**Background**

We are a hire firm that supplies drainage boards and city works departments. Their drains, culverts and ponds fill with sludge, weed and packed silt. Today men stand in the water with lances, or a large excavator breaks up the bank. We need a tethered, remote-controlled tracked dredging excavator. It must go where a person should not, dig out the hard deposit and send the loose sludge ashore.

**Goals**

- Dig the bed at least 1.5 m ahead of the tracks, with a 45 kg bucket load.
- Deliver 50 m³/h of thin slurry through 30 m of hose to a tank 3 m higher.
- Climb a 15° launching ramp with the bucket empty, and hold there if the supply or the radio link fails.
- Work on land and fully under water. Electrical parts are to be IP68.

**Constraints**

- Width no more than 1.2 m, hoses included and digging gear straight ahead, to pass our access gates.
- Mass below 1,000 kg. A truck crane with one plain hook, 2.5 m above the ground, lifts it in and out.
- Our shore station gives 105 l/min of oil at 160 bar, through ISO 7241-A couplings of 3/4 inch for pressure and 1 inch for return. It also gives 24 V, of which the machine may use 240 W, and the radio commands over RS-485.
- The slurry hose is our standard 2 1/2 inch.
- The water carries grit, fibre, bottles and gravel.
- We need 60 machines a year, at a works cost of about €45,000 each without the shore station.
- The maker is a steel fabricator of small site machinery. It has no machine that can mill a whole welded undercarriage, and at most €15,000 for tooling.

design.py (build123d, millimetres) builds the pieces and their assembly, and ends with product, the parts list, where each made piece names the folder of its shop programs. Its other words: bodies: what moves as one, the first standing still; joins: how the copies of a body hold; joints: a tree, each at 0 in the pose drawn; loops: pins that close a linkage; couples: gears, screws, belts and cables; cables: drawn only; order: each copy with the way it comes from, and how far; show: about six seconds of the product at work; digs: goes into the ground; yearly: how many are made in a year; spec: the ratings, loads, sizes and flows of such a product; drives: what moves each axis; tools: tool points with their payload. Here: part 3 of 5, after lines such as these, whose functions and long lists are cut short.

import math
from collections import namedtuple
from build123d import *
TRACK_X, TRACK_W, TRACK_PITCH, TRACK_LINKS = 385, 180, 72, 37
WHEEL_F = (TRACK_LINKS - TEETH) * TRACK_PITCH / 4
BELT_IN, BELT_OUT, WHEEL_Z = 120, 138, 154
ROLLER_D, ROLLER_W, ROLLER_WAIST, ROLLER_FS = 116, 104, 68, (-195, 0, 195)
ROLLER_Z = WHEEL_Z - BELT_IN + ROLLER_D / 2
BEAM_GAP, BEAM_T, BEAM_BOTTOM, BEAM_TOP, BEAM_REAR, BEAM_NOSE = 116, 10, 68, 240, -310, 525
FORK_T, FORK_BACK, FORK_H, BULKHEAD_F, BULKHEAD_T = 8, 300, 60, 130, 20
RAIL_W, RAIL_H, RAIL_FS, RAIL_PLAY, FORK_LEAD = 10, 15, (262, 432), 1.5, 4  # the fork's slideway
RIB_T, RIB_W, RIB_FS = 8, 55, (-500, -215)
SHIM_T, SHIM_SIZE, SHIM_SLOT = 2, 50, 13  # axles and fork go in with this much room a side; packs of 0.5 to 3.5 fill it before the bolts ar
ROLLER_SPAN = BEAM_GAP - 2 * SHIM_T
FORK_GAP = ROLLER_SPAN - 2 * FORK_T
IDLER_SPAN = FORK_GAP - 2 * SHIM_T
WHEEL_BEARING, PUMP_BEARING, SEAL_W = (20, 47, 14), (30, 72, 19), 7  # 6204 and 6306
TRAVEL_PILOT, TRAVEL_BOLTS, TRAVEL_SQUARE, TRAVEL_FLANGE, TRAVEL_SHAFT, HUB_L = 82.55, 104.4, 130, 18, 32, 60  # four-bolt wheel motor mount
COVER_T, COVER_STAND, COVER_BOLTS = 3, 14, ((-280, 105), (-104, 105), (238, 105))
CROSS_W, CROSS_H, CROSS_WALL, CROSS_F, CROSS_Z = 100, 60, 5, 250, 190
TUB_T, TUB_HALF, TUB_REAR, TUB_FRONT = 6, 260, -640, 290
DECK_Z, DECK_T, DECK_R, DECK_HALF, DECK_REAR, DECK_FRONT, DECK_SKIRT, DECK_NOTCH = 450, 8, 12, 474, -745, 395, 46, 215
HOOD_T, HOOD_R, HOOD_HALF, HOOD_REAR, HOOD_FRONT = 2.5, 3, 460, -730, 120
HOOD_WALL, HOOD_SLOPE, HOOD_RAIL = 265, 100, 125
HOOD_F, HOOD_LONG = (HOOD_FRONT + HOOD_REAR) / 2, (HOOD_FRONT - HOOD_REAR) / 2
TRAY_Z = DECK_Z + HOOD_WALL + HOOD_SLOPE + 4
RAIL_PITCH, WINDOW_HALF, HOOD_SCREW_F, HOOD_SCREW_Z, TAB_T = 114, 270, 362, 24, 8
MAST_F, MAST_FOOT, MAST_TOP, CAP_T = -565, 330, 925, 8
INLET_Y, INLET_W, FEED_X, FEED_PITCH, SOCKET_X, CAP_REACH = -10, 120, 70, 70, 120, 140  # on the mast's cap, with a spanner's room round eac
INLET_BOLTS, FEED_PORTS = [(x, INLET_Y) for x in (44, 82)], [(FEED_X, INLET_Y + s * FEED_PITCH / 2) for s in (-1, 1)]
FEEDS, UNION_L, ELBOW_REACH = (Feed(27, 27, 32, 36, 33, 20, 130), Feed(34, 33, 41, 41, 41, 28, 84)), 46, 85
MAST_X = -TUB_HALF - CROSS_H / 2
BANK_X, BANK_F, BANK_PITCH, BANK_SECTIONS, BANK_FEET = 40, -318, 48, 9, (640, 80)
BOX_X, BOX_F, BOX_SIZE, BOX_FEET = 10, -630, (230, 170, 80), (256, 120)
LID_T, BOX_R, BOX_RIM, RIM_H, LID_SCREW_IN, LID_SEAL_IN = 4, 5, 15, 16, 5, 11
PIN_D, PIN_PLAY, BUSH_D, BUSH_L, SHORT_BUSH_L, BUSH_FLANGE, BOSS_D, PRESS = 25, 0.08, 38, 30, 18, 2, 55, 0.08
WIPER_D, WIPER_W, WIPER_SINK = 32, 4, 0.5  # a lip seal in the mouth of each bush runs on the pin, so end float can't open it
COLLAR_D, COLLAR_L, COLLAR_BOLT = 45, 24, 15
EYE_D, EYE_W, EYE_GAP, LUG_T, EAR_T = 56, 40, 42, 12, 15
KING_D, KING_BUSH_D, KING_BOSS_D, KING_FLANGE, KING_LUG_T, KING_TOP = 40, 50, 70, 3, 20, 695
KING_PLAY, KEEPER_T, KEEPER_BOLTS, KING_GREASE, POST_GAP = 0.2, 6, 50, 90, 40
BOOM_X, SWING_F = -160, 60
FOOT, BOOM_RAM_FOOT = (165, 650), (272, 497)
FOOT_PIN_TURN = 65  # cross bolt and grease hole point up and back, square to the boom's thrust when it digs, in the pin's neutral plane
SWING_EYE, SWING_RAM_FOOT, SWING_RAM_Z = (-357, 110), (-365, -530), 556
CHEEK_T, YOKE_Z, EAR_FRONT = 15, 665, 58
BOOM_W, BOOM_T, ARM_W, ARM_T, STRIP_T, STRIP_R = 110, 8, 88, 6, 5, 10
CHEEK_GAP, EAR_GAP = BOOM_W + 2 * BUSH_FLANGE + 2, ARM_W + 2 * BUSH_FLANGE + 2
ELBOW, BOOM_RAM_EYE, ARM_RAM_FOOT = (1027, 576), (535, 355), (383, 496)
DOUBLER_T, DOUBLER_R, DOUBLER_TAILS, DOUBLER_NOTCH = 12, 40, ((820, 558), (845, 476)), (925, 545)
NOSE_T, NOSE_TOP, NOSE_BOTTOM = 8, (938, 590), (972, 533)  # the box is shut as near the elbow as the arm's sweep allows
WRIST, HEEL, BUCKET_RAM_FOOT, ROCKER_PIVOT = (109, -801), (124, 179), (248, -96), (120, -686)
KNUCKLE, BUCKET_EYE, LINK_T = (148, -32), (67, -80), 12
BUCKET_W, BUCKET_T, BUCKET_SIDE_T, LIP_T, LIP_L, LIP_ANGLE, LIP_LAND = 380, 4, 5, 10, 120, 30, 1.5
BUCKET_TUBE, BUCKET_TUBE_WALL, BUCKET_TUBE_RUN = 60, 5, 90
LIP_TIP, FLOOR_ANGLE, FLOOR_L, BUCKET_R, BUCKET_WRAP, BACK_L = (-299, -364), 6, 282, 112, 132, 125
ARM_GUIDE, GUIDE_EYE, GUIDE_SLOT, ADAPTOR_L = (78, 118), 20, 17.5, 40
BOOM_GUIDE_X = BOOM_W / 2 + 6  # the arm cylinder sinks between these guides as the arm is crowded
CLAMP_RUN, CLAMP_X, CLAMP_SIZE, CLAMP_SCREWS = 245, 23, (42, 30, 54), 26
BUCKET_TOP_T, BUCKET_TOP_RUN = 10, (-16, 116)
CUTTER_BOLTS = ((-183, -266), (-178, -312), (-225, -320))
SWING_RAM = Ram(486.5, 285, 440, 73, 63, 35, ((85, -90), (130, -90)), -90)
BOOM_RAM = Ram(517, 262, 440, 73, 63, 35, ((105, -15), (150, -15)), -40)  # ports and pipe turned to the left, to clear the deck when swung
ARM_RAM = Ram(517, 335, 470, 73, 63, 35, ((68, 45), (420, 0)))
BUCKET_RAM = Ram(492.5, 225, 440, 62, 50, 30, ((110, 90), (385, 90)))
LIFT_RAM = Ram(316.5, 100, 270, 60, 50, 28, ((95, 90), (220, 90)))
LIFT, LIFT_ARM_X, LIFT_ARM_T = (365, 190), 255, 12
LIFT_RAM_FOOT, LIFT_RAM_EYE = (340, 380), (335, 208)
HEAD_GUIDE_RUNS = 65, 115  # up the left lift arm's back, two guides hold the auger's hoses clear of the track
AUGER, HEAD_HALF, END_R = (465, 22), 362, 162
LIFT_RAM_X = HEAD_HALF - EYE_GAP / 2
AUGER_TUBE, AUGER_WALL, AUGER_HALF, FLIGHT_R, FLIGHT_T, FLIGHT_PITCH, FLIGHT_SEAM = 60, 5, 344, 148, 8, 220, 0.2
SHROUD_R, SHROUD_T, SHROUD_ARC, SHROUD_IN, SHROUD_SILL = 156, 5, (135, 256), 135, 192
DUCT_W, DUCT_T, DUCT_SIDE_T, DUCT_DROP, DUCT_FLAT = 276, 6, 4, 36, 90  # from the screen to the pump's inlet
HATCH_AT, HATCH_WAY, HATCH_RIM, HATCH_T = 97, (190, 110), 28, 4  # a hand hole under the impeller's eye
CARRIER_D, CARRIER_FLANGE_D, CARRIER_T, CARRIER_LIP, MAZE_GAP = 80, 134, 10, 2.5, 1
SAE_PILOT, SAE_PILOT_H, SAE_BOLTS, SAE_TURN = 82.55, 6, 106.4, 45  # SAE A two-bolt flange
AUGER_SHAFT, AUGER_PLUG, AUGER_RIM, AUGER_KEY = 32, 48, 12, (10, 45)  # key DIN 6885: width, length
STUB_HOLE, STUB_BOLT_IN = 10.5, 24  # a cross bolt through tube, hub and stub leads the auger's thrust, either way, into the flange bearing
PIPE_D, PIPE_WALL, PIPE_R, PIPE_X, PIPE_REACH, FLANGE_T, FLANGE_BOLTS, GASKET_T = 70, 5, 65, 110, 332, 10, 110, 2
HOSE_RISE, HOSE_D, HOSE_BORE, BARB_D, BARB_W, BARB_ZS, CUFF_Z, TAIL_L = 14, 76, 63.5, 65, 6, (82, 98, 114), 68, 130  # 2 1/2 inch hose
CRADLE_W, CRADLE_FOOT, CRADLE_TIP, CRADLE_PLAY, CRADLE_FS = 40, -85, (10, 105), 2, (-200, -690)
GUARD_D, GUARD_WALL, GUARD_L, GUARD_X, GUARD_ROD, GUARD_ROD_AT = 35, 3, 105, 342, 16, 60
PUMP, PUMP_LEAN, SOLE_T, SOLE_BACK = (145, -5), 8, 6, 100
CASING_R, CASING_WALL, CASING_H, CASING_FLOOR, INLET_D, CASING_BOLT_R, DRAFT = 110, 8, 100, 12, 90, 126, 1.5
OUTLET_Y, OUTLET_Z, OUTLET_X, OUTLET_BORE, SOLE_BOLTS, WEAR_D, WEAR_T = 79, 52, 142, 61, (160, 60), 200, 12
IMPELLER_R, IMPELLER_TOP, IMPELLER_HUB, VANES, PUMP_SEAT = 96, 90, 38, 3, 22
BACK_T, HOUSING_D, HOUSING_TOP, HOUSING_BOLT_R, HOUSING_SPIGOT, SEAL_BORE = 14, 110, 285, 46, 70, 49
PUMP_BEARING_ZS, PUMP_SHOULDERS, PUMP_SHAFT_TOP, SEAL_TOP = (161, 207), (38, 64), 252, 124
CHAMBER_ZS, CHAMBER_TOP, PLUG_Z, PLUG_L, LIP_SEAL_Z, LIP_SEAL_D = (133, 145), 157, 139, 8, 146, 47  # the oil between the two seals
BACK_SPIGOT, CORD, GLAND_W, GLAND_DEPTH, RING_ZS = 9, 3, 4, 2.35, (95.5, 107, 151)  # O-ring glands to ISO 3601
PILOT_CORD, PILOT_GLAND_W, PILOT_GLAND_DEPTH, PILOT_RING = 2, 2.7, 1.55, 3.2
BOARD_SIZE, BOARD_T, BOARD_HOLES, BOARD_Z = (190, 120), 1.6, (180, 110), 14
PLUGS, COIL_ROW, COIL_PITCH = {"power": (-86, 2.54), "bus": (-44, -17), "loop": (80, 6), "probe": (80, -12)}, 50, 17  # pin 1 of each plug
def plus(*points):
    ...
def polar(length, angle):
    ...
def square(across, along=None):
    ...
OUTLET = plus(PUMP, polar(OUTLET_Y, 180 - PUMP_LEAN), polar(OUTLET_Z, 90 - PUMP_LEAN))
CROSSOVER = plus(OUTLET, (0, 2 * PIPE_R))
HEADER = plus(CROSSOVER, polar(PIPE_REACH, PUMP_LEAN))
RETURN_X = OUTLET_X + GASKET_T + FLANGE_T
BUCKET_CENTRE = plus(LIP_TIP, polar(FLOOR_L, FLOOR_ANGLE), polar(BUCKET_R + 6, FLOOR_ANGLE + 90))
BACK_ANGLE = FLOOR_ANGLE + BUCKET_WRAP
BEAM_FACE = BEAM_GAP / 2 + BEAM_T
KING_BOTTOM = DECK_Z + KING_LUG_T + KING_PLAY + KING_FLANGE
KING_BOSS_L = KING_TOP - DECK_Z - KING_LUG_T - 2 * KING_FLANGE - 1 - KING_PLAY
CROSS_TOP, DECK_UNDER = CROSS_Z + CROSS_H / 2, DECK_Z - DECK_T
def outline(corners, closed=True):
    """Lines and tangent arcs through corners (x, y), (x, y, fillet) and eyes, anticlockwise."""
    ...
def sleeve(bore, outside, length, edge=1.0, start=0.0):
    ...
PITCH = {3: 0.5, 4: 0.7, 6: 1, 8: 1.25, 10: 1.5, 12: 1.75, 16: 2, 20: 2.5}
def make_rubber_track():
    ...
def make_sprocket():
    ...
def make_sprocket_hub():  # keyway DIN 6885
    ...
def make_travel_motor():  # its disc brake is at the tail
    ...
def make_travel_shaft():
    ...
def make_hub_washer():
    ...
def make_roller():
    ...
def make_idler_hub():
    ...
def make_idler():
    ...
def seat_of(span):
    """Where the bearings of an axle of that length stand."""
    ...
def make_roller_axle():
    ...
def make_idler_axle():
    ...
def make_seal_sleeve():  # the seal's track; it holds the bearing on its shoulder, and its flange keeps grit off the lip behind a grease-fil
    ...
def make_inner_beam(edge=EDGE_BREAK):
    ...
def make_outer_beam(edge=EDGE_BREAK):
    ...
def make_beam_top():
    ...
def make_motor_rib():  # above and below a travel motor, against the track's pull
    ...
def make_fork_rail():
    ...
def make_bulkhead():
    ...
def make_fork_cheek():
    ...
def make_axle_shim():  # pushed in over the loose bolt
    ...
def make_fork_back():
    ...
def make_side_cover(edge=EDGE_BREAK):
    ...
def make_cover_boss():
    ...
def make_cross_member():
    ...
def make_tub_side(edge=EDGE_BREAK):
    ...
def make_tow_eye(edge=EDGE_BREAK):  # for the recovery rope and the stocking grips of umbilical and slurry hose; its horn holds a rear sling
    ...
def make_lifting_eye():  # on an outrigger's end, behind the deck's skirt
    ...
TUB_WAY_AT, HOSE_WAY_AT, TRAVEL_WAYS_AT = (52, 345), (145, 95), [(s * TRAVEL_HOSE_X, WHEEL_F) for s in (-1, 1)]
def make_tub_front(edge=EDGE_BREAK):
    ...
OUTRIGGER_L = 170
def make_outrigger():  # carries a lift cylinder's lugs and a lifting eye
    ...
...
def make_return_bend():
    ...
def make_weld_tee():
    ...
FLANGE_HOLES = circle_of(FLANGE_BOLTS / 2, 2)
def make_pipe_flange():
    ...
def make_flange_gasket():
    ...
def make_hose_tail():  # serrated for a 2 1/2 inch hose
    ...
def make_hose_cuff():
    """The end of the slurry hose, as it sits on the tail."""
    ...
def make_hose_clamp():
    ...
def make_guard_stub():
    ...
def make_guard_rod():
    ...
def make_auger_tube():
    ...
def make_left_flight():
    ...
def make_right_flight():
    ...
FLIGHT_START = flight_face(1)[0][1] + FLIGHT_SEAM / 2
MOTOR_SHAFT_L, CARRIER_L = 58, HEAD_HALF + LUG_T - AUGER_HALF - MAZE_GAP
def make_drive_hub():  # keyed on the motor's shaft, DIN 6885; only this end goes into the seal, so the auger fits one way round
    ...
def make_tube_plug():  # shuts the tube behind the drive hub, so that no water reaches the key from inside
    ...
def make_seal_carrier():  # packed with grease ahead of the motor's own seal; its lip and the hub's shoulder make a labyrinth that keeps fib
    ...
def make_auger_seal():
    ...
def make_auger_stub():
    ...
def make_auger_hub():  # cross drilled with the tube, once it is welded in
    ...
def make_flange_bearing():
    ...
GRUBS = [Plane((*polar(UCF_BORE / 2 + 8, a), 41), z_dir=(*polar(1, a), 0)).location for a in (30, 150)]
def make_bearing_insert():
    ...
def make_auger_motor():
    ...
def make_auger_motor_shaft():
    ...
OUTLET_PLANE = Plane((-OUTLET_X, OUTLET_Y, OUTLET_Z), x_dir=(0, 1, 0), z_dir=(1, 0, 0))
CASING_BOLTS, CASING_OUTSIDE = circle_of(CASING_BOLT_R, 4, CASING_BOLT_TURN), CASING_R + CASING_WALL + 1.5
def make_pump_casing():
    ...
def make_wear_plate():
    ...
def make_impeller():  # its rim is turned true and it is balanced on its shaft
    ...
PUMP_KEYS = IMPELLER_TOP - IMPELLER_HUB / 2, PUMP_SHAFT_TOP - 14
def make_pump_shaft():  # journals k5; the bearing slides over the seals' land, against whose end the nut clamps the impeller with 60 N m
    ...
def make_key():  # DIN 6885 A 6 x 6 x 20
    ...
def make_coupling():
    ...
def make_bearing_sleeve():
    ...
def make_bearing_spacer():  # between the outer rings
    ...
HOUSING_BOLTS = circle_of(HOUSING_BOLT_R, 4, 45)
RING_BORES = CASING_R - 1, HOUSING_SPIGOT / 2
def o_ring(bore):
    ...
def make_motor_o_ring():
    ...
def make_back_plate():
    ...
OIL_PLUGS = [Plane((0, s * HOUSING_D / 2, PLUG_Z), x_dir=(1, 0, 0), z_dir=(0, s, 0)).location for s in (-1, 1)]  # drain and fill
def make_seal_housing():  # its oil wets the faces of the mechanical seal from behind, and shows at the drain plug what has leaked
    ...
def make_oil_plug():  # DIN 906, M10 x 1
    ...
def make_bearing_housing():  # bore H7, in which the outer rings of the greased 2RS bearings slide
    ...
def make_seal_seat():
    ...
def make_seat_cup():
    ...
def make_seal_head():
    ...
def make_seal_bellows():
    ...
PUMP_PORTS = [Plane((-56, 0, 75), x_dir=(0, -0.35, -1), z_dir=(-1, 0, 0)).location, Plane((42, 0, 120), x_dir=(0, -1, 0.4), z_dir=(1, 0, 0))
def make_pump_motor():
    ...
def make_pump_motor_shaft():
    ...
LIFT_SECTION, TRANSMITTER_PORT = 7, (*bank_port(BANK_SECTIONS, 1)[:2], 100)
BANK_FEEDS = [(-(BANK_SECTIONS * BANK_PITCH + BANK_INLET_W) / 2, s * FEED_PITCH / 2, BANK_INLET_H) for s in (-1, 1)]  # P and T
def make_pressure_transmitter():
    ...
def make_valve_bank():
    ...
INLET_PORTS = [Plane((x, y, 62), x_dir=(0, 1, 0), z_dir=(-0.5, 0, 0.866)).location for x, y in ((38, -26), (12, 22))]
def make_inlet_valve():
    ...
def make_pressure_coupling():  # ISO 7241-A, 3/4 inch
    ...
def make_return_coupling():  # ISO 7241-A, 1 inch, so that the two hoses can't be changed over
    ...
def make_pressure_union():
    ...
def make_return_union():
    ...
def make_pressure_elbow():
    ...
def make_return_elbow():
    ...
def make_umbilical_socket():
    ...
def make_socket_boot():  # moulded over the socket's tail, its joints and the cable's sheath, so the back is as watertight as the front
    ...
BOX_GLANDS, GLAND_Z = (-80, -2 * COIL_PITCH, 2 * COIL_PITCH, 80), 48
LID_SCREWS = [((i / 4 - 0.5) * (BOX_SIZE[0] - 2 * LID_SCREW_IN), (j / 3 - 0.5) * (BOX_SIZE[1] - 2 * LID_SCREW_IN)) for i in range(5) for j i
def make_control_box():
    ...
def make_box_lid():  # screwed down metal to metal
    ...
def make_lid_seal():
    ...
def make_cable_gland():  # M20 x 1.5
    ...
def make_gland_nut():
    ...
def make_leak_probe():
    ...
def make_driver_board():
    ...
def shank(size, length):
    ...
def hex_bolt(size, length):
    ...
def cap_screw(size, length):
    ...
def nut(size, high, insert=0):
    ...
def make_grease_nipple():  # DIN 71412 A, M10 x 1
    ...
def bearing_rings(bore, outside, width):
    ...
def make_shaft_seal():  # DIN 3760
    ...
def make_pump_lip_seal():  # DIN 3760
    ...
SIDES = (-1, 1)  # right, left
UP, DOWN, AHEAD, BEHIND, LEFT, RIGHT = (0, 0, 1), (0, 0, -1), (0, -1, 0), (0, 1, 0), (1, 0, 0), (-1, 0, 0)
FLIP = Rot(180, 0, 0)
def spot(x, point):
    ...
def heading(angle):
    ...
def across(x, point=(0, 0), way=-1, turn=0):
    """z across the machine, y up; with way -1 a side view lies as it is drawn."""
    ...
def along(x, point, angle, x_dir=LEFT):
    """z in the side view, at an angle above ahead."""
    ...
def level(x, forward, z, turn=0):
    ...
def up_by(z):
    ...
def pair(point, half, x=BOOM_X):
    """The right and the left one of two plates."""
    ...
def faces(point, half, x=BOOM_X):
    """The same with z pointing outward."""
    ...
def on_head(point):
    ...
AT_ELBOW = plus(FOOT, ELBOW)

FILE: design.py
AT_WRIST, AT_ROCKER = plus(AT_ELBOW, WRIST), plus(AT_ELBOW, ROCKER_PIVOT)
AT_KNUCKLE, AT_BUCKET_EYE = plus(AT_ROCKER, KNUCKLE), plus(AT_WRIST, BUCKET_EYE)
AT_BOOM_EYE, AT_ARM_RAM = plus(FOOT, BOOM_RAM_EYE), plus(FOOT, ARM_RAM_FOOT)
AT_HEEL, AT_BUCKET_RAM = plus(AT_ELBOW, HEEL), plus(AT_ELBOW, BUCKET_RAM_FOOT)
AT_AUGER, AT_HEADER, AT_LIFT_EYE, AT_CROSSOVER = on_head(AUGER), on_head(HEADER), on_head(LIFT_RAM_EYE), on_head(CROSSOVER)
SPROCKET, IDLER = (-WHEEL_F, WHEEL_Z), (WHEEL_F, WHEEL_Z)
EAR_ZS = [SWING_RAM_Z + s * (EYE_GAP + EAR_T) / 2 for s in SIDES]

# name: (sizes, foot pin, rod pin, direction of the pins, body at the foot, body at the rod)
RAMS = {"swing": (SWING_RAM, level(*SWING_RAM_FOOT, SWING_RAM_Z).position, level(*SWING_EYE, SWING_RAM_Z).position, UP, "chassis", "bracket"),
        "boom": (BOOM_RAM, spot(BOOM_X, BOOM_RAM_FOOT), spot(BOOM_X, AT_BOOM_EYE), LEFT, "bracket", "boom"),
        "arm": (ARM_RAM, spot(BOOM_X, AT_ARM_RAM), spot(BOOM_X, AT_HEEL), LEFT, "boom", "arm"),
        "bucket": (BUCKET_RAM, spot(BOOM_X, AT_BUCKET_RAM), spot(BOOM_X, AT_KNUCKLE), LEFT, "arm", "rocker"),
        "right lift": (LIFT_RAM, spot(-LIFT_RAM_X, LIFT_RAM_FOOT), spot(-LIFT_RAM_X, AT_LIFT_EYE), LEFT, "chassis", "head"),
        "left lift": (LIFT_RAM, spot(LIFT_RAM_X, LIFT_RAM_FOOT), spot(LIFT_RAM_X, AT_LIFT_EYE), LEFT, "chassis", "head")}
RAM_COPY = {"swing": ("Swing", 1), "boom": ("Boom", 1), "arm": ("Arm", 1), "bucket": ("Bucket", 1), "right lift": ("Lift", 1), "left lift": ("Lift", 2)}


def ram_way(name):
    return (Vector(RAMS[name][2]) - Vector(RAMS[name][1])).normalized()


def ram_place(name, end=0):
    """The barrel (end 0) or the rod (end 1) of a cylinder."""
    return Plane(RAMS[name][1 + end], x_dir=RAMS[name][3], z_dir=ram_way(name)).location


pump = level(0, *on_head(PUMP)) * Rot(PUMP_LEAN, 0, 0)
pump_top = pump * up_by(HOUSING_TOP)
outlet = pump * OUTLET_PLANE.location
union = along(PIPE_X, plus(AT_HEADER, polar(-PIPE_R - FLANGE_T - GASKET_T / 2, PUMP_LEAN)), PUMP_LEAN)
hose_tail = along(HEADER_END + PIPE_R, plus(AT_HEADER, polar(PIPE_R, 180 - HOSE_RISE)), 180 - HOSE_RISE)
auger_motor = across(HEAD_HALF + LUG_T + CARRIER_T, AT_AUGER, 1, -SAE_TURN)
auger_bearing = across(-HEAD_HALF - LUG_T, AT_AUGER)
stub_bolt = along(STUB_BOLT_IN - AUGER_HALF, AT_AUGER, 0) * up_by(AUGER_TUBE / 2)
travel = [across(s * (TRACK_X - BEAM_FACE), SPROCKET, s) for s in SIDES]
mast_top = level(MAST_X, MAST_F, MAST_TOP + CAP_T)
bank, box = level(BANK_X, BANK_F, DECK_Z), level(BOX_X, BOX_F, DECK_Z)
socket = mast_top * Pos(SOCKET_X, INLET_Y)
feed_unions, feed_elbows = [mast_top * Pos(*p) * FLIP for p in FEED_PORTS], [bank * Pos(*p) * Rot(0, 0, 90) for p in BANK_FEEDS]
king = level(BOOM_X, SWING_F, 0)
glands = [box * Plane((x, -BOX_SIZE[1] / 2, GLAND_Z), x_dir=LEFT, z_dir=AHEAD).location for x in BOX_GLANDS]
hood_screws = [across(s * HOOD_HALF, (HOOD_F + k * HOOD_SCREW_F, DECK_Z + HOOD_SCREW_Z + 4), s) for s in SIDES for k in SIDES]
cover_bosses = [across(s * (TRACK_X + BEAM_FACE), point, s) for s in SIDES for point in COVER_BOLTS]
cutter_bolts = [across(BOOM_X + s * (BUCKET_W / 2 + BUCKET_SIDE_T), plus(AT_WRIST, point), s) for s in SIDES for point in CUTTER_BOLTS]
neck = min(outline(BOOM_CORNERS), key=lambda edge: edge.distance_to(BOOM_NECK[:2]))
guides = [along(BOOM_X + s * BOOM_GUIDE_X, plus(FOOT, neck @ 0.36), (neck % 0.36).get_angle(Vector(-1, 0))) for s in SIDES]
guides += [along(BOOM_X + s * ARM_W / 2, plus(AT_ELBOW, ARM_GUIDE), 0, heading(-s * 90)) for s in SIDES]
BLUE_GUIDES = len(guides)

guides += [across(LIFT_ARM_X, on_head(plus(LIFT_ARM_BACK[0], polar(run, LIFT_ARM_SLOPE))), -1, LIFT_ARM_SLOPE) for run in HEAD_GUIDE_RUNS]
boom_clamps = [along(BOOM_X + s * CLAMP_X, plus(FOOT, CLAMP_AT), BACK_SLOPE + 90) for s in SIDES]
wraps = [along(BOOM_X + s * (ARM_W / 2 + GUIDE_EYE), plus(AT_ELBOW, start), angle, heading(angle - 90)) * Rot(yaw, 0, 0) for s, start, angle, yaw in ((-1, (170, 87), -51, 0), (1, (181, 95), -48, 6))]
motor_bolts = [place * Pos(*p, BEAM_T) for place in travel for p in square(TRAVEL_BOLTS)]
auger_bolts = [auger_bearing * Pos(*p, 15) for p in UCF_HOLES] + [auger_motor * Pos(*p, 15) for p in SAE_HOLES]
housing_screws = [pump * Pos(*p, CASING_H + 3) * FLIP for p in HOUSING_BOLTS]
hatch = across(0, LIFT) * HATCH
duct_bolts = [hatch * Pos(*p, HATCH_T) for p in HATCH_BOLTS] + [across(0, AT_AUGER) * Plane(on_axis, z_dir=way).location * up_by(SHROUD_R + SHROUD_T) for on_axis, way in SCREEN_BOLTS]
leak_probe = box * Pos(BOX_SIZE[0] / 2 - 11, PLUGS["probe"][1], 4)
bank_bolts = [bank * Pos(*p, 10) for p in square(*BANK_FEET)]
box_bolts = [box * Pos(*p, 4) for p in square(*BOX_FEET)]

# Wheels that run free: (name, x, centre, length of the axle)
WHEELS = [(f"{hand} {which} roller", s * TRACK_X, (f, ROLLER_Z), ROLLER_SPAN) for s, hand in zip(SIDES, ("right", "left")) for which, f in zip(("rear", "middle", "front"), ROLLER_FS)]
WHEELS += [(f"{hand} idler", s * TRACK_X, IDLER, IDLER_SPAN) for s, hand in zip(SIDES, ("right", "left"))]
wheel_bearings = [place for _, x, centre, span in WHEELS for place in faces(centre, seat_of(span), x)]
axle_shims = [across(x + s * (span + SHIM_T) / 2, centre, turn=90 * (centre == IDLER)) for _, x, centre, span in WHEELS for s in SIDES]
axle_shims += [across(x + s * (BEAM_GAP - SHIM_T) / 2, IDLER, turn=90) for x in (-TRACK_X, TRACK_X) for s in SIDES]

# name: (piece, place of its collar, body, the lug that the collar is welded to)
# A boom pin's collar is turned so that cross bolt and grease hole lie square to the cylinder, in the pin's neutral plane
PINS = {"foot": ("Foot pin", across(BOOM_X + SPAN["Foot pin"] / 2, FOOT, 1, FOOT_PIN_TURN), "bracket", "Bracket cheek-2"),
        "boom foot": ("Ram pin", across(BOOM_X + SPAN["Ram pin"] / 2, BOOM_RAM_FOOT, 1, -20), "bracket", "Bracket cheek-2"),
        "boom rod": ("Boom pin", across(BOOM_X + BOOM_W / 2, AT_BOOM_EYE, 1, 45), "boom", "Boom side-2"),
        "arm foot": ("Boom pin", across(BOOM_X + BOOM_W / 2, AT_ARM_RAM, 1, 70), "boom", "Boom side-2"),
        "elbow": ("Elbow pin", across(BOOM_X - SPAN["Elbow pin"] / 2, AT_ELBOW, -1, 100), "boom", "Nose doubler-1"),
        "arm rod": ("Arm pin", across(BOOM_X + ARM_W / 2, AT_HEEL, 1), "arm", "Arm side-2"),
        "bucket foot": ("Arm pin", across(BOOM_X + ARM_W / 2, AT_BUCKET_RAM, 1), "arm", "Arm side-2"),
        "rocker": ("Rocker pin", across(BOOM_X - SPAN["Rocker pin"] / 2, AT_ROCKER, -1, 80), "rocker", "Rocker-1"),
        "bucket rod": ("Rocker pin", across(BOOM_X - SPAN["Rocker pin"] / 2, AT_KNUCKLE, -1, 80), "rocker", "Rocker-1"),
        "swing rod": ("Swing pin", level(*SWING_EYE, EAR_ZS[0] - EAR_T / 2, -90) * FLIP, "bracket", "Swing ear-1"),
        "wrist": ("Bucket pin", across(BOOM_X - SPAN["Bucket pin"] / 2, AT_WRIST, -1, -15), "bucket", "Bucket ear-1"),
        "link": ("Bucket pin", across(BOOM_X - SPAN["Bucket pin"] / 2, AT_BUCKET_EYE, -1, 110), "bucket", "Bucket ear-1"),
        "swing foot": ("Swing pin", level(*SWING_RAM_FOOT, EAR_ZS[0] - EAR_T / 2, -90) * FLIP, "chassis", "Mast lug-1"),
        "right pivot": ("Lift pin", across(-LIFT_ARM_X - SPAN["Lift pin"] / 2, LIFT), "chassis", "Pivot lug-1"),
        "left pivot": ("Lift pin", across(LIFT_ARM_X + SPAN["Lift pin"] / 2, LIFT, 1, 180), "chassis", "Pivot lug-4"),
        "right lift foot": ("Lift pin", across(-HEAD_HALF - LUG_T, LIFT_RAM_FOOT), "chassis", "Ram lug-1"),
        "left lift foot": ("Lift pin", across(HEAD_HALF + LUG_T, LIFT_RAM_FOOT, 1, 180), "chassis", "Ram lug-4"),
        "right lift rod": ("Lift pin", across(-HEAD_HALF - LUG_T, AT_LIFT_EYE, -1, 110), "head", "Bearing plate-1"),
        "left lift rod": ("Lift pin", across(HEAD_HALF + LUG_T, AT_LIFT_EYE, 1, 70), "head", "Motor plate-1")}
collars = [place for _, place, _, _ in PINS.values()]
BLUE_COLLARS = list(PINS).index("wrist")
nipples = {name: place * up_by(-SPAN[kind] - (PIN_HEAD if kind == "Rocker pin" else 1)) * FLIP for name, (kind, place, _, _) in PINS.items() if kind not in SOLID_PINS}
CROSS_BOLT = Pos(COLLAR_D / 2, 0, COLLAR_BOLT) * Rot(0, 90, 0)

# (place, body, boss)
BUSHES = [(place, body, boss) for point, half, x, body, bosses in (
    (FOOT, BOOM_W / 2, BOOM_X, "boom", ["Boom boss-1"] * 2), (AT_ELBOW, ARM_W / 2, BOOM_X, "arm", ["Arm boss-1"] * 2), (AT_ROCKER, ARM_W / 2, BOOM_X, "arm", ["Arm boss-2"] * 2),
    (AT_WRIST, ARM_W / 2, BOOM_X, "arm", ["Arm boss-3"] * 2), (AT_BUCKET_EYE, ARM_W / 2, BOOM_X, "link", ["Arm boss-4"] * 2), (AT_KNUCKLE, ARM_W / 2, BOOM_X, "link", ["Knuckle boss-1", "Knuckle boss-2"]),
    (LIFT, SHORT_BUSH_L, -LIFT_ARM_X, "head", ["Lift boss-1"] * 2), (LIFT, SHORT_BUSH_L, LIFT_ARM_X, "head", ["Lift boss-2"] * 2)) for place, boss in zip(faces(point, half, x), bosses)]
LONG_BUSHES = [boss for _, _, boss in BUSHES].index("Knuckle boss-1")

# Hose elbows: (place, body), two for each cylinder and two for the pump motor
ELBOW_TURNS = {"swing": (-90, -90), "boom": (-110, -110), "arm": (180, 188), "bucket": (162, 185), "right lift": (90, 90), "left lift": (-90, -90)}
ELBOWS = [(ram_place(name) * ram_port(RAMS[name][0], k) * Rot(0, 0, turn), f"{name} barrel") for name, turns in ELBOW_TURNS.items() for k, turn in enumerate(turns)]
adaptor = ELBOWS[7][0]
ELBOWS[7] = adaptor * up_by(ADAPTOR_L), "bucket barrel"
ELBOWS += [(pump_top * port, "head") for port in PUMP_PORTS]


def at(places, shape):
    return [place * shape for place in places]


def pins(piece, shape):
    return [place * shape for kind, place, _, _ in PINS.values() if kind == piece]


if __name__ == "__main__":
    collar = make_collar()
    wheel_inner, wheel_outer = bearing_rings(*WHEEL_BEARING)
    pump_inner, pump_outer = bearing_rings(*PUMP_BEARING)
    assembly = Compound(children=[
        make_deck().moved(up_by(DECK_Z)),  # Deck-1
        *at(pair((0, 0), TRACK_X - BEAM_FACE + BEAM_T / 2, 0), make_inner_beam()),  # Inner beam
        *at(pair((0, 0), TRACK_X + BEAM_FACE - BEAM_T / 2, 0), make_outer_beam()),  # Outer beam
        *at([level(s * TRACK_X, 0, BEAM_TOP - 6 - TUB_T / 2, -90) for s in SIDES], make_beam_top()),  # Beam top
        *at([along(s * TRACK_X, (BULKHEAD_F, WHEEL_Z), 0) for s in SIDES], make_bulkhead()),  # Bulkhead
        *at([along(s * TRACK_X + i * (BEAM_GAP - RAIL_W) / 2, (sum(RAIL_FS) / 2, WHEEL_Z + j * ((FORK_H + RAIL_H) / 2 + RAIL_PLAY)), 0) for s in SIDES for i in (-s, s) for j in SIDES], make_fork_rail()),  # Fork rail
        *at([Plane((s * (TRACK_X - BEAM_FACE), 0, WHEEL_Z + j * (CROSS_TOP - WHEEL_Z + RIB_T / 2)), x_dir=AHEAD, z_dir=(0, 0, -s)).location for s in SIDES for j in SIDES], make_motor_rib()),  # Motor rib
        *at(cover_bosses, make_cover_boss()),  # Cover boss
        *at([across(0, (s * CROSS_F, CROSS_Z)) for s in SIDES], make_cross_member()),  # Cross member
        *at([across(x) for x in (TUB_T / 2 - TUB_HALF, BOOM_X, TUB_HALF - TUB_T / 2)], make_tub_side()),  # Tub side
        *at(pair((TUB_FRONT - TUB_T - CROSS_W / 2, DECK_UNDER - CROSS_H / 2), TUB_HALF + OUTRIGGER_L / 2, 0), make_outrigger()),  # Outrigger
        *at(pair((0, 0), TUB_HALF - TUB_T - LUG_T / 2, 0), make_tow_eye()),  # Tow eye
        *at(pair((0, 0), TUB_HALF + OUTRIGGER_L + LUG_T / 2, 0), make_lifting_eye()),  # Lifting eye
        along(0, (TUB_FRONT - TUB_T / 2, 0), 0) * make_tub_front(),  # Tub front-1
        *at([place for s in SIDES for place in pair(LIFT, (EYE_GAP + LUG_T) / 2, s * LIFT_ARM_X)], make_pivot_lug()),  # Pivot lug
        *at([place for s in SIDES for place in pair(LIFT_RAM_FOOT, (EYE_GAP + LUG_T) / 2, s * LIFT_RAM_X)], make_ram_lug()),  # Ram lug
        *at([place * Pos(0, -HOOD_SCREW_Z - 4, -HOOD_T - TAB_T / 2) for place in hood_screws], make_hood_tab()),  # Hood tab
        king * up_by(DECK_Z + KING_LUG_T / 2) * make_swing_foot(),  # Swing foot-1
        *at(pair((SWING_F, DECK_Z + KING_LUG_T), (POST_GAP + CHEEK_T) / 2), make_swing_post()),  # Swing post
        along(BOOM_X, (SWING_F + POST_FRONT - CHEEK_T, DECK_Z + KING_LUG_T), 0) * make_post_web(),  # Post web-1
        king * up_by(KING_TOP + KING_LUG_T / 2) * make_swing_lug(),  # Swing lug-1
        king * up_by(DECK_Z) * make_king_pin(),  # King pin-1
        king * up_by(KING_TOP + KING_LUG_T + KEEPER_T / 2) * make_king_keeper(),  # King keeper-1
        level(MAST_X, MAST_F, (MAST_FOOT + MAST_TOP) / 2, 90) * make_mast(),  # Mast-1
        *at([level(*SWING_RAM_FOOT, z) for z in EAR_ZS], make_mast_lug()),  # Mast lug
        mast_top * up_by(-CAP_T / 2) * make_mast_cap(),  # Mast cap-1
        Pos(*HOSE_WAY_AT, DECK_Z) * make_deck_trim(),  # Deck trim-1
        *at([Pos(*p, DECK_Z) for p in TRAVEL_WAYS_AT], make_travel_trim()),  # Travel trim
        along(TUB_WAY_AT[0], (TUB_FRONT, TUB_WAY_AT[1]), 0) * make_tub_trim(),  # Tub trim-1

        *at(pair((0, WHEEL_Z), TRACK_X, 0), make_rubber_track()),  # Rubber track
        *at(travel, make_travel_motor()),  # Travel motor
        *at(travel, make_travel_shaft()),  # Travel shaft
        *at(faces(SPROCKET, TRACK_X, 0), make_sprocket_hub()),  # Sprocket hub
        *at(pair(SPROCKET, TRACK_X, 0), make_sprocket()),  # Sprocket
        *at(faces(SPROCKET, TRACK_X + HUB_L / 2 + 3, 0), make_hub_washer()),  # Hub washer
        *at(faces(SPROCKET, TRACK_X + HUB_L / 2 + 6, 0), nut(20, 18, 6)),  # Hub nut
        *at([across(x, centre) for _, x, centre, _ in WHEELS[:6]], make_roller()),  # Roller
        *at([across(x, centre) for _, x, centre, _ in WHEELS[:6]], make_roller_axle()),  # Roller axle
        *at(pair(IDLER, TRACK_X, 0), make_idler()),  # Idler
        *at(pair(IDLER, TRACK_X, 0), make_idler_hub()),  # Idler hub
        *at(pair(IDLER, TRACK_X, 0), make_idler_axle()),  # Idler axle
        *at(wheel_bearings, wheel_inner),  # Wheel bearing inner
        *at(wheel_bearings, wheel_outer),  # Wheel bearing outer
        *at([place * up_by(WHEEL_BEARING[2] + 0.5) for place in wheel_bearings], make_shaft_seal()),  # Shaft seal
        *at([place * up_by(WHEEL_BEARING[2]) for place in wheel_bearings], make_seal_sleeve()),  # Seal sleeve
        *at([place for s in SIDES for place in pair(IDLER, (FORK_GAP + FORK_T) / 2, s * TRACK_X)], make_fork_cheek()),  # Fork cheek
        *at([along(s * TRACK_X, (FORK_BACK + CHEEK_T / 2, WHEEL_Z), 0) for s in SIDES], make_fork_back()),  # Fork back
        *at(axle_shims, make_axle_shim()),  # Axle shim
        *at([along(s * TRACK_X, (FORK_BACK - 220, WHEEL_Z), 180) for s in SIDES], hex_bolt(20, 220)),  # Tension screw
        *at([along(s * TRACK_X, (BULKHEAD_F - BULKHEAD_T / 2, WHEEL_Z), 180) for s in SIDES], nut(20, 10)),  # Tension nut
        *at([place for _, x, centre, _ in WHEELS[:6] for place in faces(centre, BEAM_FACE, x)], hex_bolt(12, 30)),  # Roller bolt, thread lock
        *at([place for s in SIDES for place in faces(IDLER, BEAM_FACE, s * TRACK_X)], sleeve(13, 24, 2.5, 0)),  # Idler washer
        *at([place for s in SIDES for place in faces(IDLER, BEAM_FACE + 2.5, s * TRACK_X)], hex_bolt(12, 40)),  # Idler bolt
        *at(motor_bolts, hex_bolt(12, 45)),  # Motor bolt
        *at([place * up_by(-BEAM_T - TRAVEL_FLANGE) * FLIP for place in motor_bolts], nut(12, 10.8, 3.6)),  # Lock nut M12
        *at(pair((0, 0), TRACK_X + BEAM_FACE + COVER_STAND + COVER_T / 2, 0), make_side_cover()),  # Side cover
        *at([place * up_by(COVER_STAND + COVER_T) for place in cover_bosses], hex_bolt(10, 16)),  # Cover bolt, thread lock

        *at([level(s * HOOD_HALF, HOOD_F, DECK_Z, s * 90) for s in SIDES], make_hood_side()),  # Hood side
        level(0, HOOD_FRONT, DECK_Z) * make_hood_front(),  # Hood front-1
        level(0, HOOD_REAR, DECK_Z, 180) * make_hood_rear(),  # Hood rear-1
        level(0, HOOD_F, TRAY_Z + 4) * make_hood_tray(),  # Hood tray-1
        along(BOOM_X - WINDOW_HALF + 2, (HOOD_FRONT - STRIP_T / 2, DECK_Z), 0) * make_window_sill(),  # Window sill-1
        along(265, (HOOD_REAR + HOOD_SLOPE - STRIP_T / 2, DECK_Z + HOOD_WALL + HOOD_SLOPE + HOOD_RAIL + 8), 0) * make_umbilical_horn(),  # Umbilical horn-1
        *at([along(HOOD_HALF, (f, DECK_Z + HOOD_WALL), 0) for f in CRADLE_FS], make_hose_cradle()),  # Hose cradle
        *at(hood_screws, hex_bolt(8, 12)),  # Hood screw, thread lock

        *at(pair(FOOT, (CHEEK_GAP + CHEEK_T) / 2), make_bracket_cheek()),  # Bracket cheek
        king * up_by(YOKE_Z) * make_bracket_yoke(),  # Bracket yoke-1
        *at([king * up_by(z) for z in EAR_ZS], make_ear_yoke()),  # Ear yoke
        king * up_by(KING_BOTTOM) * make_king_boss(),  # King boss-1
        *at([king * up_by(KING_BOTTOM) * FLIP, king * up_by(KING_BOTTOM + KING_BOSS_L)], make_king_bush()),  # King bush
        *at([level(*SWING_EYE, z) for z in EAR_ZS], make_swing_ear()),  # Swing ear
        *at(faces(BOOM_RAM_FOOT, EYE_GAP / 2), make_cheek_spacer()),  # Cheek spacer
        *at(pair(FOOT, (BOOM_W - BOOM_T) / 2), make_boom_side()),  # Boom side
        across(BOOM_X, FOOT) * make_boom_back(),  # Boom back-1
        across(BOOM_X, FOOT) * make_boom_belly(),  # Boom belly-1
        along(BOOM_X, plus(FOOT, NOSE_EDGE), BELLY_SLOPE) * up_by(-NOSE_T / 2) * make_nose_plate(),  # Nose plate-1
        *at(pair(FOOT, (BOOM_W + DOUBLER_T) / 2), make_nose_doubler()),  # Nose doubler
        across(BOOM_X, FOOT) * make_boom_boss(),  # Boom boss-1
        *at(faces(AT_BOOM_EYE, EYE_GAP / 2) + faces(AT_ARM_RAM, EYE_GAP / 2), make_boom_spacer()),  # Boom spacer
        *at(guides[:BLUE_GUIDES], make_hose_guide()),  # Hose guide
        *at(guides[BLUE_GUIDES:], make_hose_guide()),  # White hose guide
        *at([place * Pos(0, GUIDE_EYE) for place in guides], make_grommet()),  # Grommet
        *at(boom_clamps, make_boom_clamp()),  # Boom clamp
        *at([place * Pos(s * CLAMP_SCREWS / 2, 0, CLAMP_SIZE[2]) for place in boom_clamps for s in SIDES], hex_bolt(6, 60)),  # Clamp screw
        *at(wraps, make_spiral_wrap()),  # Spiral wrap
        *at(pair(AT_ELBOW, (ARM_W - ARM_T) / 2), make_arm_side()),  # Arm side
        across(BOOM_X, AT_ELBOW) * make_arm_face(),  # Arm face-1
        across(BOOM_X, AT_ELBOW) * make_arm_back(),  # Arm back-1
        *at([across(BOOM_X, point) for point in (AT_ELBOW, AT_ROCKER, AT_WRIST, AT_BUCKET_EYE)], make_arm_boss()),  # Arm boss
        *at(faces(AT_HEEL, EYE_GAP / 2) + faces(AT_BUCKET_RAM, EYE_GAP / 2), make_arm_spacer()),  # Arm spacer
        *at(pair(AT_ROCKER, (EAR_GAP + LINK_T) / 2), make_rocker()),  # Rocker
        *at(pair(AT_KNUCKLE, (ARM_W - LINK_T) / 2 - 5), make_link_plate()),  # Link plate
        *at(faces(AT_KNUCKLE, EYE_GAP / 2), make_knuckle_boss()),  # Knuckle boss
        across(BOOM_X, AT_WRIST) * make_bucket_shell(),  # Bucket shell-1
        *at(pair(AT_WRIST, (BUCKET_W - BUCKET_SIDE_T) / 2), make_bucket_side()),  # Bucket side
        *at(pair(AT_WRIST, (BUCKET_W + BUCKET_SIDE_T) / 2), make_side_cutter()),  # Side cutter
        along(BOOM_X, plus(AT_WRIST, on_bucket(BUCKET_R + LIP_T, FLOOR_ANGLE, -FLOOR_L)), FLOOR_ANGLE + 90, heading(FLOOR_ANGLE)) * make_bucket_lip(),  # Bucket lip-1
        along(BOOM_X, plus(AT_WRIST, on_bucket(BUCKET_R + BUCKET_TOP_T / 2, BACK_ANGLE)), BACK_ANGLE - 90, heading(BACK_ANGLE)) * make_bucket_top(),  # Bucket top-1
        across(BOOM_X, plus(AT_WRIST, BUCKET_CENTRE)) * make_heel_strap(),  # Heel strap-1
        across(BOOM_X, plus(AT_WRIST, on_bucket(BUCKET_R - BUCKET_T - BUCKET_TUBE / 2, BACK_ANGLE, BUCKET_TUBE_RUN))) * make_bucket_tube(),  # Bucket tube-1
        *at(pair(AT_WRIST, (EAR_GAP + LINK_T) / 2), make_bucket_ear()),  # Bucket ear
        *at(cutter_bolts, hex_bolt(10, 25)),  # Cutter bolt

        ram_place("swing") * make_swing_cylinder(),  # Swing cylinder-1
        ram_place("swing", 1) * make_swing_rod(),  # Swing rod-1
        ram_place("boom") * make_boom_cylinder(),  # Boom cylinder-1
        ram_place("boom", 1) * make_boom_rod(),  # Boom rod-1
        ram_place("arm") * make_arm_cylinder(),  # Arm cylinder-1
        ram_place("arm", 1) * make_arm_rod(),  # Arm rod-1
        ram_place("bucket") * make_bucket_cylinder(),  # Bucket cylinder-1
        ram_place("bucket", 1) * make_bucket_rod(),  # Bucket rod-1
        *at([ram_place("right lift"), ram_place("left lift")], make_lift_cylinder()),  # Lift cylinder
        *at([ram_place("right lift", 1), ram_place("left lift", 1)], make_lift_rod()),  # Lift rod
        *at([place for place, _ in ELBOWS[:-2]], make_hose_elbow()),  # Hose elbow
        *at([place for place, _ in ELBOWS[-2:]], make_pump_elbow()),  # Pump elbow
        adaptor * make_port_adaptor(),  # Port adaptor-1
        *pins("Foot pin", make_foot_pin()),  # Foot pin
        *pins("Ram pin", make_ram_pin()),  # Ram pin
        *pins("Boom pin", make_boom_pin()),  # Boom pin
        *pins("Elbow pin", make_elbow_pin()),  # Elbow pin
        *pins("Arm pin", make_arm_pin()),  # Arm pin
        *pins("Rocker pin", make_rocker_pin()),  # Rocker pin
        *pins("Bucket pin", make_bucket_pin()),  # Bucket pin
        *pins("Swing pin", make_swing_pin()),  # Swing pin
        *pins("Lift pin", make_lift_pin()),  # Lift pin
        *at(collars[:BLUE_COLLARS], collar),  # Collar
        *at(collars[BLUE_COLLARS:], collar),  # White collar
        *at([place * CROSS_BOLT for place in collars], cap_screw(8, 60)),  # Pin bolt
        *at([*nipples.values(), king * up_by(KING_TOP + KING_LUG_T + 15)], make_grease_nipple()),  # Grease nipple
        *at([place for place, _, _ in BUSHES[:LONG_BUSHES]], make_bush()),  # Bush
        *at([place for place, _, _ in BUSHES[LONG_BUSHES:]], make_short_bush()),  # Short bush
        *at([place * up_by(BUSH_FLANGE - WIPER_SINK - WIPER_W) for place, _, _ in BUSHES], make_pivot_seal()),  # Pivot seal
        *at([place * FLIP for place in faces(AT_KNUCKLE, EYE_GAP / 2 + 1 + WIPER_W)], make_knuckle_seal()),  # Knuckle seal
        *at([place * up_by(BUSH_FLANGE) for place, _, _ in BUSHES], make_pin_shim()),  # Pin shim
        *at([king * Pos(s * KEEPER_BOLTS / 2, 42, KING_TOP + KING_LUG_T + KEEPER_T) for s in SIDES], hex_bolt(10, 25)),  # Keeper bolt

        *at(pair(LIFT, LIFT_ARM_X, 0), make_lift_arm()),  # Lift arm
        *at(pair(LIFT, LIFT_ARM_X, 0), make_lift_boss()),  # Lift boss
        pump * make_sole_plate(),  # Sole plate-1
        across(PIPE_X, AT_HEADER, -1, 180 + PUMP_LEAN) * make_weld_tee(),  # Weld tee-1
        across(PIPE_X - PIPE_R, AT_HEADER) * make_long_header(),  # Long header-1
        across(PIPE_X + PIPE_R, AT_HEADER, 1) * make_short_header(),  # Short header-1
        across(-HEADER_END - STRIP_T / 2, AT_HEADER) * make_header_cap(),  # Header cap-1
        *at(pair(AT_LIFT_EYE, LIFT_RAM_X - (EYE_GAP + LUG_T) / 2, 0), make_header_lug()),  # Header lug
        across(-HEAD_HALF - LUG_T / 2, AT_AUGER) * make_bearing_plate(),  # Bearing plate-1
        across(HEAD_HALF + LUG_T / 2, AT_AUGER) * make_motor_plate(),  # Motor plate-1

        across(0, AT_AUGER) * make_shroud(),  # Shroud-1
        across(0, LIFT) * make_suction_floor(),  # Suction floor-1
        *at(pair(LIFT, (DUCT_W + DUCT_SIDE_T) / 2, 0), make_suction_side()),  # Suction side
        across(0, AT_AUGER) * make_screen(),  # Screen-1
        hatch * up_by(HATCH_T / 2) * make_duct_hatch(),  # Duct hatch-1
        *at(duct_bolts, sleeve(8.4, 16, 1.6, 0)),  # Duct washer
        *at([place * up_by(1.6) for place in duct_bolts], hex_bolt(8, 12)),  # Duct bolt, thread lock
        *at([along(s * GUARD_X, AT_HEADER, 0) for s in SIDES], make_guard_stub()),  # Guard stub
        across(0, plus(AT_HEADER, (PIPE_D / 2 + GUARD_ROD_AT, 0))) * make_guard_rod(),  # Guard rod-1
        *at([across(HEADER_END, AT_HEADER, 1, HOSE_RISE), across(PIPE_X - PIPE_R, AT_CROSSOVER, 1, 180 - PUMP_LEAN)], make_weld_elbow()),  # Weld elbow
        hose_tail * make_hose_tail(),  # Hose tail-1
        hose_tail * make_hose_cuff(),  # Hose cuff-1
        *at([hose_tail * up_by(z) * Rot(0, 0, -60) for z in (CUFF_Z + 4, TAIL_L - 30)], make_hose_clamp()),  # Hose clamp
        across(-RETURN_X, on_head(OUTLET), -1, 90) * make_return_bend(),  # Return bend-1
        across(-RETURN_X, AT_CROSSOVER, 1) * make_cross_pipe(),  # Cross pipe-1
        along(PIPE_X, plus(AT_CROSSOVER, polar(PIPE_R, PUMP_LEAN)), PUMP_LEAN) * make_delivery_pipe(),  # Delivery pipe-1
        *at([outlet * up_by(-GASKET_T - FLANGE_T / 2), *[union * up_by(s * (FLANGE_T + GASKET_T) / 2) for s in SIDES]], make_pipe_flange()),  # Pipe flange
        *at([outlet * up_by(-GASKET_T / 2), union], make_flange_gasket()),  # Flange gasket
        *at([outlet * Pos(*p, -GASKET_T - FLANGE_T) * FLIP for p in FLANGE_HOLES], hex_bolt(10, 25)),  # Outlet bolt
        *at([union * Pos(*p, -GASKET_T / 2 - FLANGE_T) * FLIP for p in FLANGE_HOLES], hex_bolt(10, 35)),  # Union bolt
        across(0, AT_AUGER) * make_auger_tube(),  # Auger tube-1
        *at([across(0, AT_AUGER, -1, 90 - 180 * k) * up_by(FLIGHT_START + k * FLIGHT_PITCH / 2) for k in range(3)], make_left_flight()),  # Left flight
        *at([across(0, AT_AUGER, 1, 90 + 180 * k) * up_by(FLIGHT_START + k * FLIGHT_PITCH / 2) for k in range(3)], make_right_flight()),  # Right flight
        across(-AUGER_HALF, AT_AUGER) * make_auger_hub(),  # Auger hub-1
        across(AUGER_HALF, AT_AUGER, 1, -SAE_TURN) * make_drive_hub(),  # Drive hub-1
        across(AUGER_HALF - AUGER_PLUG - AUGER_RIM - 2 * STRIP_T, AT_AUGER) * make_tube_plug(),  # Tube plug-1
        auger_motor * up_by(-CARRIER_T) * make_seal_carrier(),  # Seal carrier-1
        auger_motor * up_by(CARRIER_LIP - CARRIER_L - CARRIER_T) * make_auger_seal(),  # Auger seal-1
        across(-AUGER_HALF, AT_AUGER) * make_auger_stub(),  # Auger stub-1
        stub_bolt * cap_screw(10, 80),  # Stub bolt-1
        auger_bearing * make_flange_bearing(),  # Flange bearing-1
        auger_bearing * make_bearing_insert(),  # Bearing insert-1
        *at([auger_bearing * place for place in GRUBS], shank(8, 8)),  # Grub screw
        auger_motor * make_auger_motor(),  # Auger motor-1
        auger_motor * make_auger_motor_shaft(),  # Auger motor shaft-1
        *at(auger_bolts, sleeve(13, 24, 2.5, 0)),  # Auger washer
        *at([place * up_by(2.5) for place in auger_bolts[:4]], hex_bolt(12, 30)),  # Auger bolt
        *at([place * up_by(2.5) for place in auger_bolts[4:]], hex_bolt(12, 40)),  # Auger motor bolt

        pump * make_pump_casing(),  # Pump casing-1
        pump * up_by(CASING_FLOOR + WEAR_T / 2) * make_wear_plate(),  # Wear plate-1
        pump * up_by(CASING_H) * make_back_plate(),  # Back plate-1
        pump * make_seal_housing(),  # Seal housing-1
        *at([pump * plug * up_by(-0.5) for plug in OIL_PLUGS], make_oil_plug()),  # Oil plug
        pump * make_bearing_housing(),  # Bearing housing-1
        pump * up_by(RING_ZS[0]) * o_ring(RING_BORES[0]),  # Casing O-ring-1
        *at([pump * up_by(z) for z in RING_ZS[1:]], o_ring(RING_BORES[1])),  # Housing O-ring
        *at([place * up_by(-PILOT_RING) for place in (pump_top, auger_motor)], make_motor_o_ring()),  # Motor O-ring
        pump * up_by(LIP_SEAL_Z + SEAL_W) * FLIP * make_pump_lip_seal(),  # Pump lip seal-1
        pump * make_pump_shaft(),  # Pump shaft-1
        pump * up_by(IMPELLER_TOP) * make_impeller(),  # Impeller-1
        pump * up_by(IMPELLER_TOP - IMPELLER_HUB - 3) * sleeve(17, 30, 3, 0),  # Impeller washer-1
        pump * up_by(IMPELLER_TOP - IMPELLER_HUB - 3) * FLIP * nut(16, 14.8, 4.8),  # Impeller nut-1
        *at([pump * up_by(z) for z in PUMP_KEYS], make_key()),  # Key
        *at([pump * up_by(z) for z in PUMP_BEARING_ZS], pump_inner),  # Pump bearing inner
        *at([pump * up_by(z) for z in PUMP_BEARING_ZS], pump_outer),  # Pump bearing outer
        pump * up_by(PUMP_BEARING_ZS[0] + PUMP_BEARING[2]) * make_bearing_spacer(),  # Bearing spacer-1
        pump * make_seal_seat(),  # Seal seat-1
        pump * make_seat_cup(),  # Seat cup-1
        pump * make_seal_head(),  # Seal head-1
        pump * make_seal_bellows(),  # Seal bellows-1
        pump * up_by(PUMP_BEARING_ZS[1] + PUMP_BEARING[2]) * make_bearing_sleeve(),  # Bearing sleeve-1
        pump * up_by(PUMP_BEARING_ZS[1] + PUMP_BEARING[2] + 1) * make_coupling(),  # Coupling-1
        pump_top * make_pump_motor(),  # Pump motor-1
        pump_top * make_pump_motor_shaft(),  # Pump motor shaft-1
        *at([pump * Pos(*p, -SOLE_T) * FLIP for p in square(*SOLE_BOLTS)], hex_bolt(10, 30)),  # Sole bolt
        *at([pump * Pos(*p, CASING_H + BACK_T) for p in CASING_BOLTS], hex_bolt(10, 30)),  # Casing bolt
        *at(housing_screws, sleeve(8.7, 14, 1, 0)),  # Bonded seal
        *at([place * up_by(1) for place in housing_screws], cap_screw(8, 70)),  # Housing screw
        *at([pump_top * Pos(*p, 12) for p in SAE_HOLES], cap_screw(10, 25)),  # Pump motor screw

        bank * make_valve_bank(),  # Valve bank-1
        bank * Pos(*TRANSMITTER_PORT) * make_pressure_transmitter(),  # Pressure transmitter-1
        *at(bank_bolts, hex_bolt(10, 35)),  # Bank bolt
        mast_top * make_inlet_valve(),  # Inlet valve-1
        mast_top * INLET_PORTS[0] * make_pressure_coupling(),  # Pressure coupling-1
        mast_top * INLET_PORTS[1] * make_return_coupling(),  # Return coupling-1
        *at([mast_top * Pos(*p, -CAP_T) * FLIP for p in INLET_BOLTS], hex_bolt(8, 20)),  # Inlet bolt
        feed_unions[0] * make_pressure_union(),  # Pressure union-1
        feed_unions[1] * make_return_union(),  # Return union-1
        feed_elbows[0] * make_pressure_elbow(),  # Pressure elbow-1
        feed_elbows[1] * make_return_elbow(),  # Return elbow-1
        socket * make_umbilical_socket(),  # Umbilical socket-1
        socket * make_socket_boot(),  # Socket boot-1
        socket * up_by(-CAP_T) * FLIP * nut(20, 10),  # Socket nut-1
        box * make_control_box(),  # Control box-1
        box * up_by(BOARD_Z) * make_driver_board(),  # Driver board-1
        *at([box * Pos(*p, BOARD_Z + BOARD_T) for p in square(*BOARD_HOLES)], cap_screw(3, 8)),  # Board screw
        box * up_by(BOX_SIZE[2] - GLAND_DEPTH + CORD / 2) * make_lid_seal(),  # Lid seal-1
        box * up_by(BOX_SIZE[2] + LID_T / 2) * make_box_lid(),  # Box lid-1
        *at([box * Pos(*p, BOX_SIZE[2] + LID_T) for p in LID_SCREWS], cap_screw(4, 12)),  # Lid screw
        *at(glands, make_cable_gland()),  # Cable gland
        *at([place * up_by(-4) * FLIP for place in glands], make_gland_nut()),  # Gland nut
        leak_probe * make_leak_probe(),  # Leak probe-1
        *at(box_bolts, hex_bolt(8, 25)),  # Box bolt
        *at([place * CROSS_BOLT * up_by(-COLLAR_D) * FLIP for place in collars] + [place * up_by(-4 - DECK_T) * FLIP for place in box_bolts], nut(8, 6.8, 2.4)),  # Lock nut M8
        *at([place * up_by(-2 * BUCKET_SIDE_T) * FLIP for place in cutter_bolts] + [place * up_by(-10 - DECK_T) * FLIP for place in bank_bolts]
            + [union * Pos(*p, GASKET_T / 2 + FLANGE_T) for p in FLANGE_HOLES] + [stub_bolt * up_by(-AUGER_TUBE) * FLIP], nut(10, 8.4, 3)),  # Lock nut M10
    ])


# The product

def n(piece, *numbers):
    return [f"{piece}-{k}" for k in numbers]


def every(piece, count, first=1):
    return n(piece, *range(first, first + count))


def one(*pieces):
    return [f"{piece}-1" for piece in pieces]


def both(*pieces):
    return [copy for piece in pieces for copy in n(piece, 1, 2)]


def thread(size, start, way, length, pitch=None, male=False):
    return {"male": male, "d": size, "pitch": pitch or PITCH[size], "from": list(start), "to": list(Vector(start) + Vector(way) * length)}


def port_thread(port, size=18, length=12):
    return thread(size, port.position, -Plane(port).z_dir, length, 1.5)


def made(material, finish, *names):
    return {name: {"folder": name.lower().replace(" ", "_"), "material": material, "finish": finish} for name in names}


def bought(name, finish, material, grams, *pieces, **more):
    grams = grams if isinstance(grams, tuple) else (grams,) * len(pieces)
    return {piece: {"bought": name, "finish": finish, "material": material, "grams": g, **more} for piece, g in zip(pieces, grams)}


def hose_end_piece(piece, form, k, grams):
    name = f"{form} hose fitting {('DN19, union 20S', 'DN25, union 28L')[k]} to ISO 8434-1, with its stud coupling M{FEEDS[k].stud} x 2"
    return bought(name, "zinc steel", "steel", grams, piece, threads=[thread(FEEDS[k].stud, (0, 0, 0), DOWN, 16, 2, True)])


def cylinder(kind, ram, kilos):
    name = f"hydraulic cylinder, double acting, bore {ram.bore}, rod {ram.rod}, stroke {ram.stroke}, 160 bar, bushed eyes"
    return {**bought(name, WHITE, "steel", kilos[0] * 1000, f"{kind} cylinder", threads=[port_thread(ram_port(ram, k)) for k in (0, 1)]),
            **bought(name, "chrome", "steel", kilos[1] * 1000, f"{kind} rod")}


S355, S235, BLUE, WHITE, BLACK, YELLOW = "structural steel S355", "mild steel S235", "#27408b paint", "#f2f1ea paint", "#1b1c1e paint", "#d9ae3a paint"
SLURRY_GREEN = "#9fd8bd plastic"
TRAVEL_MOTOR = "hydraulic orbital wheel motor 315 cm3, 160 bar, with counterbalance valve and spring-applied disc brake 800 N m, released by its shuttle valve"
AUGER_MOTOR = "hydraulic orbital motor 200 cm3, 160 bar, SAE A, shaft 32 in needle bearings for 6 kN radial, with cross-port relief"
PUMP_MOTOR = "hydraulic gear motor 32 cm3, 160 bar, 2000 rpm, SAE A, with overrun check valve and high-pressure shaft seal"
FLANGE_BEARING = "flange bearing UCF207, triple-lip seals"
FACE_SEAL, SEAL_SEAT = "mechanical seal MG1 30 mm, silicon carbide face, NBR bellows", "seal seat G60 30 mm, silicon carbide in an NBR cup"
BOX = "die-cast enclosure IP68 230 x 170 x 84, flanged"
SOCKET = "wet-mate socket, 6 poles 15 A, keyed, with a mounting thread M20, overmoulded on 1 m of water-blocked cable"
# Screws and bolts are class 8.8; each that goes into a tapped hole is set with medium thread lock.
STANDARD = {"Hub nut": "ISO7040 M20", "Tension screw": "ISO4017 M20x220", "Tension nut": "ISO4035 M20", "Roller bolt, thread lock": "ISO4017 M12x30", "Motor bolt": "ISO4017 M12x45", "Lock nut M12": "ISO7040 M12",
            "Auger bolt": "ISO4017 M12x30", "Auger motor bolt": "ISO4017 M12x40", "Auger washer": "ISO7089 M12", "Idler bolt": "ISO4017 M12x40", "Idler washer": "ISO7089 M12", "Cover bolt, thread lock": "ISO4017 M10x16", "Hood screw, thread lock": "ISO4017 M8x12",
            "Cutter bolt": "ISO4017 M10x25", "Keeper bolt": "ISO4017 M10x25", "Outlet bolt": "ISO4017 M10x25", "Union bolt": "ISO4017 M10x35", "Sole bolt": "ISO4017 M10x30",
            "Casing bolt": "ISO4017 M10x30", "Bank bolt": "ISO4017 M10x35", "Pin bolt": "ISO4762 M8x60", "Housing screw": "ISO4762 M8x70", "Pump motor screw": "ISO4762 M10x25", "Stub bolt": "ISO4762 M10x80",
            "Clamp screw": "ISO4017 M6x60", "Inlet bolt": "ISO4017 M8x20", "Duct bolt, thread lock": "ISO4017 M8x12", "Duct washer": "ISO7089 M8", "Box bolt": "ISO4017 M8x25", "Board screw": "ISO4762 M3x8", "Lid screw": "ISO4762 M4x12", "Lock nut M8": "ISO7040 M8", "Lock nut M10": "ISO7040 M10",
            "Grub screw": "ISO4026 M8x8", "Impeller washer": "ISO7089 M16", "Impeller nut": "ISO7040 M16", "Socket nut": "ISO4035 M20x1.5", "Wheel bearing inner": "BEARING 6204", "Wheel bearing outer": "BEARING 6204"}

pieces = {
    **made(S235, WHITE, "Deck", "Tub front", "Side cover", "Hood tab", "Sole plate", "Header cap", "Guard stub", "Guard rod"),
    **made(S355, WHITE, "Shroud", "Suction floor", "Suction side", "Auger tube", "Left flight", "Right flight", "Duct hatch", "Seal carrier"), **made(S355, "steel", "Tube plug"),
    **made(S355, WHITE, "Cross member", "Tub side", "Tow eye", "Lifting eye", "Outrigger", "Pivot lug", "Ram lug", "Lift arm", "Lift boss", "Long header", "Short header", "Header lug", "Bearing plate", "Motor plate",
           "Bucket shell", "Bucket top", "Bucket side", "Bucket ear", "Bucket tube", "Heel strap"),
    **made("alloy steel 42CrMo4", WHITE, "Auger hub", "Drive hub"), **made("alloy steel 42CrMo4", BLACK, "Sprocket hub"),
    **made(S355, BLACK, "Inner beam", "Outer beam", "Beam top", "Motor rib", "Fork rail", "Bulkhead", "Cover boss", "Fork cheek", "Fork back", "Hub washer", "Idler", "Idler hub",
           "Swing foot", "Swing post", "Post web", "Swing lug", "King keeper", "Mast", "Mast lug", "Mast cap"),
    **made(S235, "#2f5ea3 paint", "Hood side", "Hood front", "Hood rear", "Hood tray", "Window sill", "Umbilical horn", "Hose cradle"),
    **made(S355, BLUE, "Bracket cheek", "Bracket yoke", "Ear yoke", "King boss", "Swing ear", "Cheek spacer", "Boom side", "Boom back", "Boom belly", "Nose plate", "Nose doubler", "Boom boss", "Boom spacer",
           "Arm side", "Arm face", "Arm back", "Arm boss", "Arm spacer", "Rocker", "Link plate", "Knuckle boss", "Collar", "Hose guide"),
    "White collar": {"folder": "collar", "material": S355, "finish": WHITE}, "White hose guide": {"folder": "hose_guide", "material": S355, "finish": WHITE},
    **made(S235, "#b9babc paint", "Cross pipe", "Delivery pipe", "Pipe flange"),
    **made("wear steel 450 HB", BLACK, "Sprocket"), **made("wear steel 450 HB", WHITE, "Bucket lip", "Side cutter", "Screen"), **made("wear steel 450 HB", "steel", "Wear plate"),
    **made("steel C45", BLACK, "Roller"), **made("steel C45", "zinc steel", "Roller axle", "Idler axle", "Auger stub"), **made("steel C45", "steel", "Coupling", "Bearing sleeve", "Bearing spacer"),
    **made("alloy steel 42CrMo4", "zinc steel", "King pin", *SPAN), **made("phosphor bronze", "bronze", "Bush", "Short bush", "King bush"),
    **made("ductile iron", YELLOW, "Pump casing"), **made(S355, YELLOW, "Back plate", "Seal housing", "Bearing housing"),
    **made("alloy steel 42CrMo4", "steel", "Impeller"),
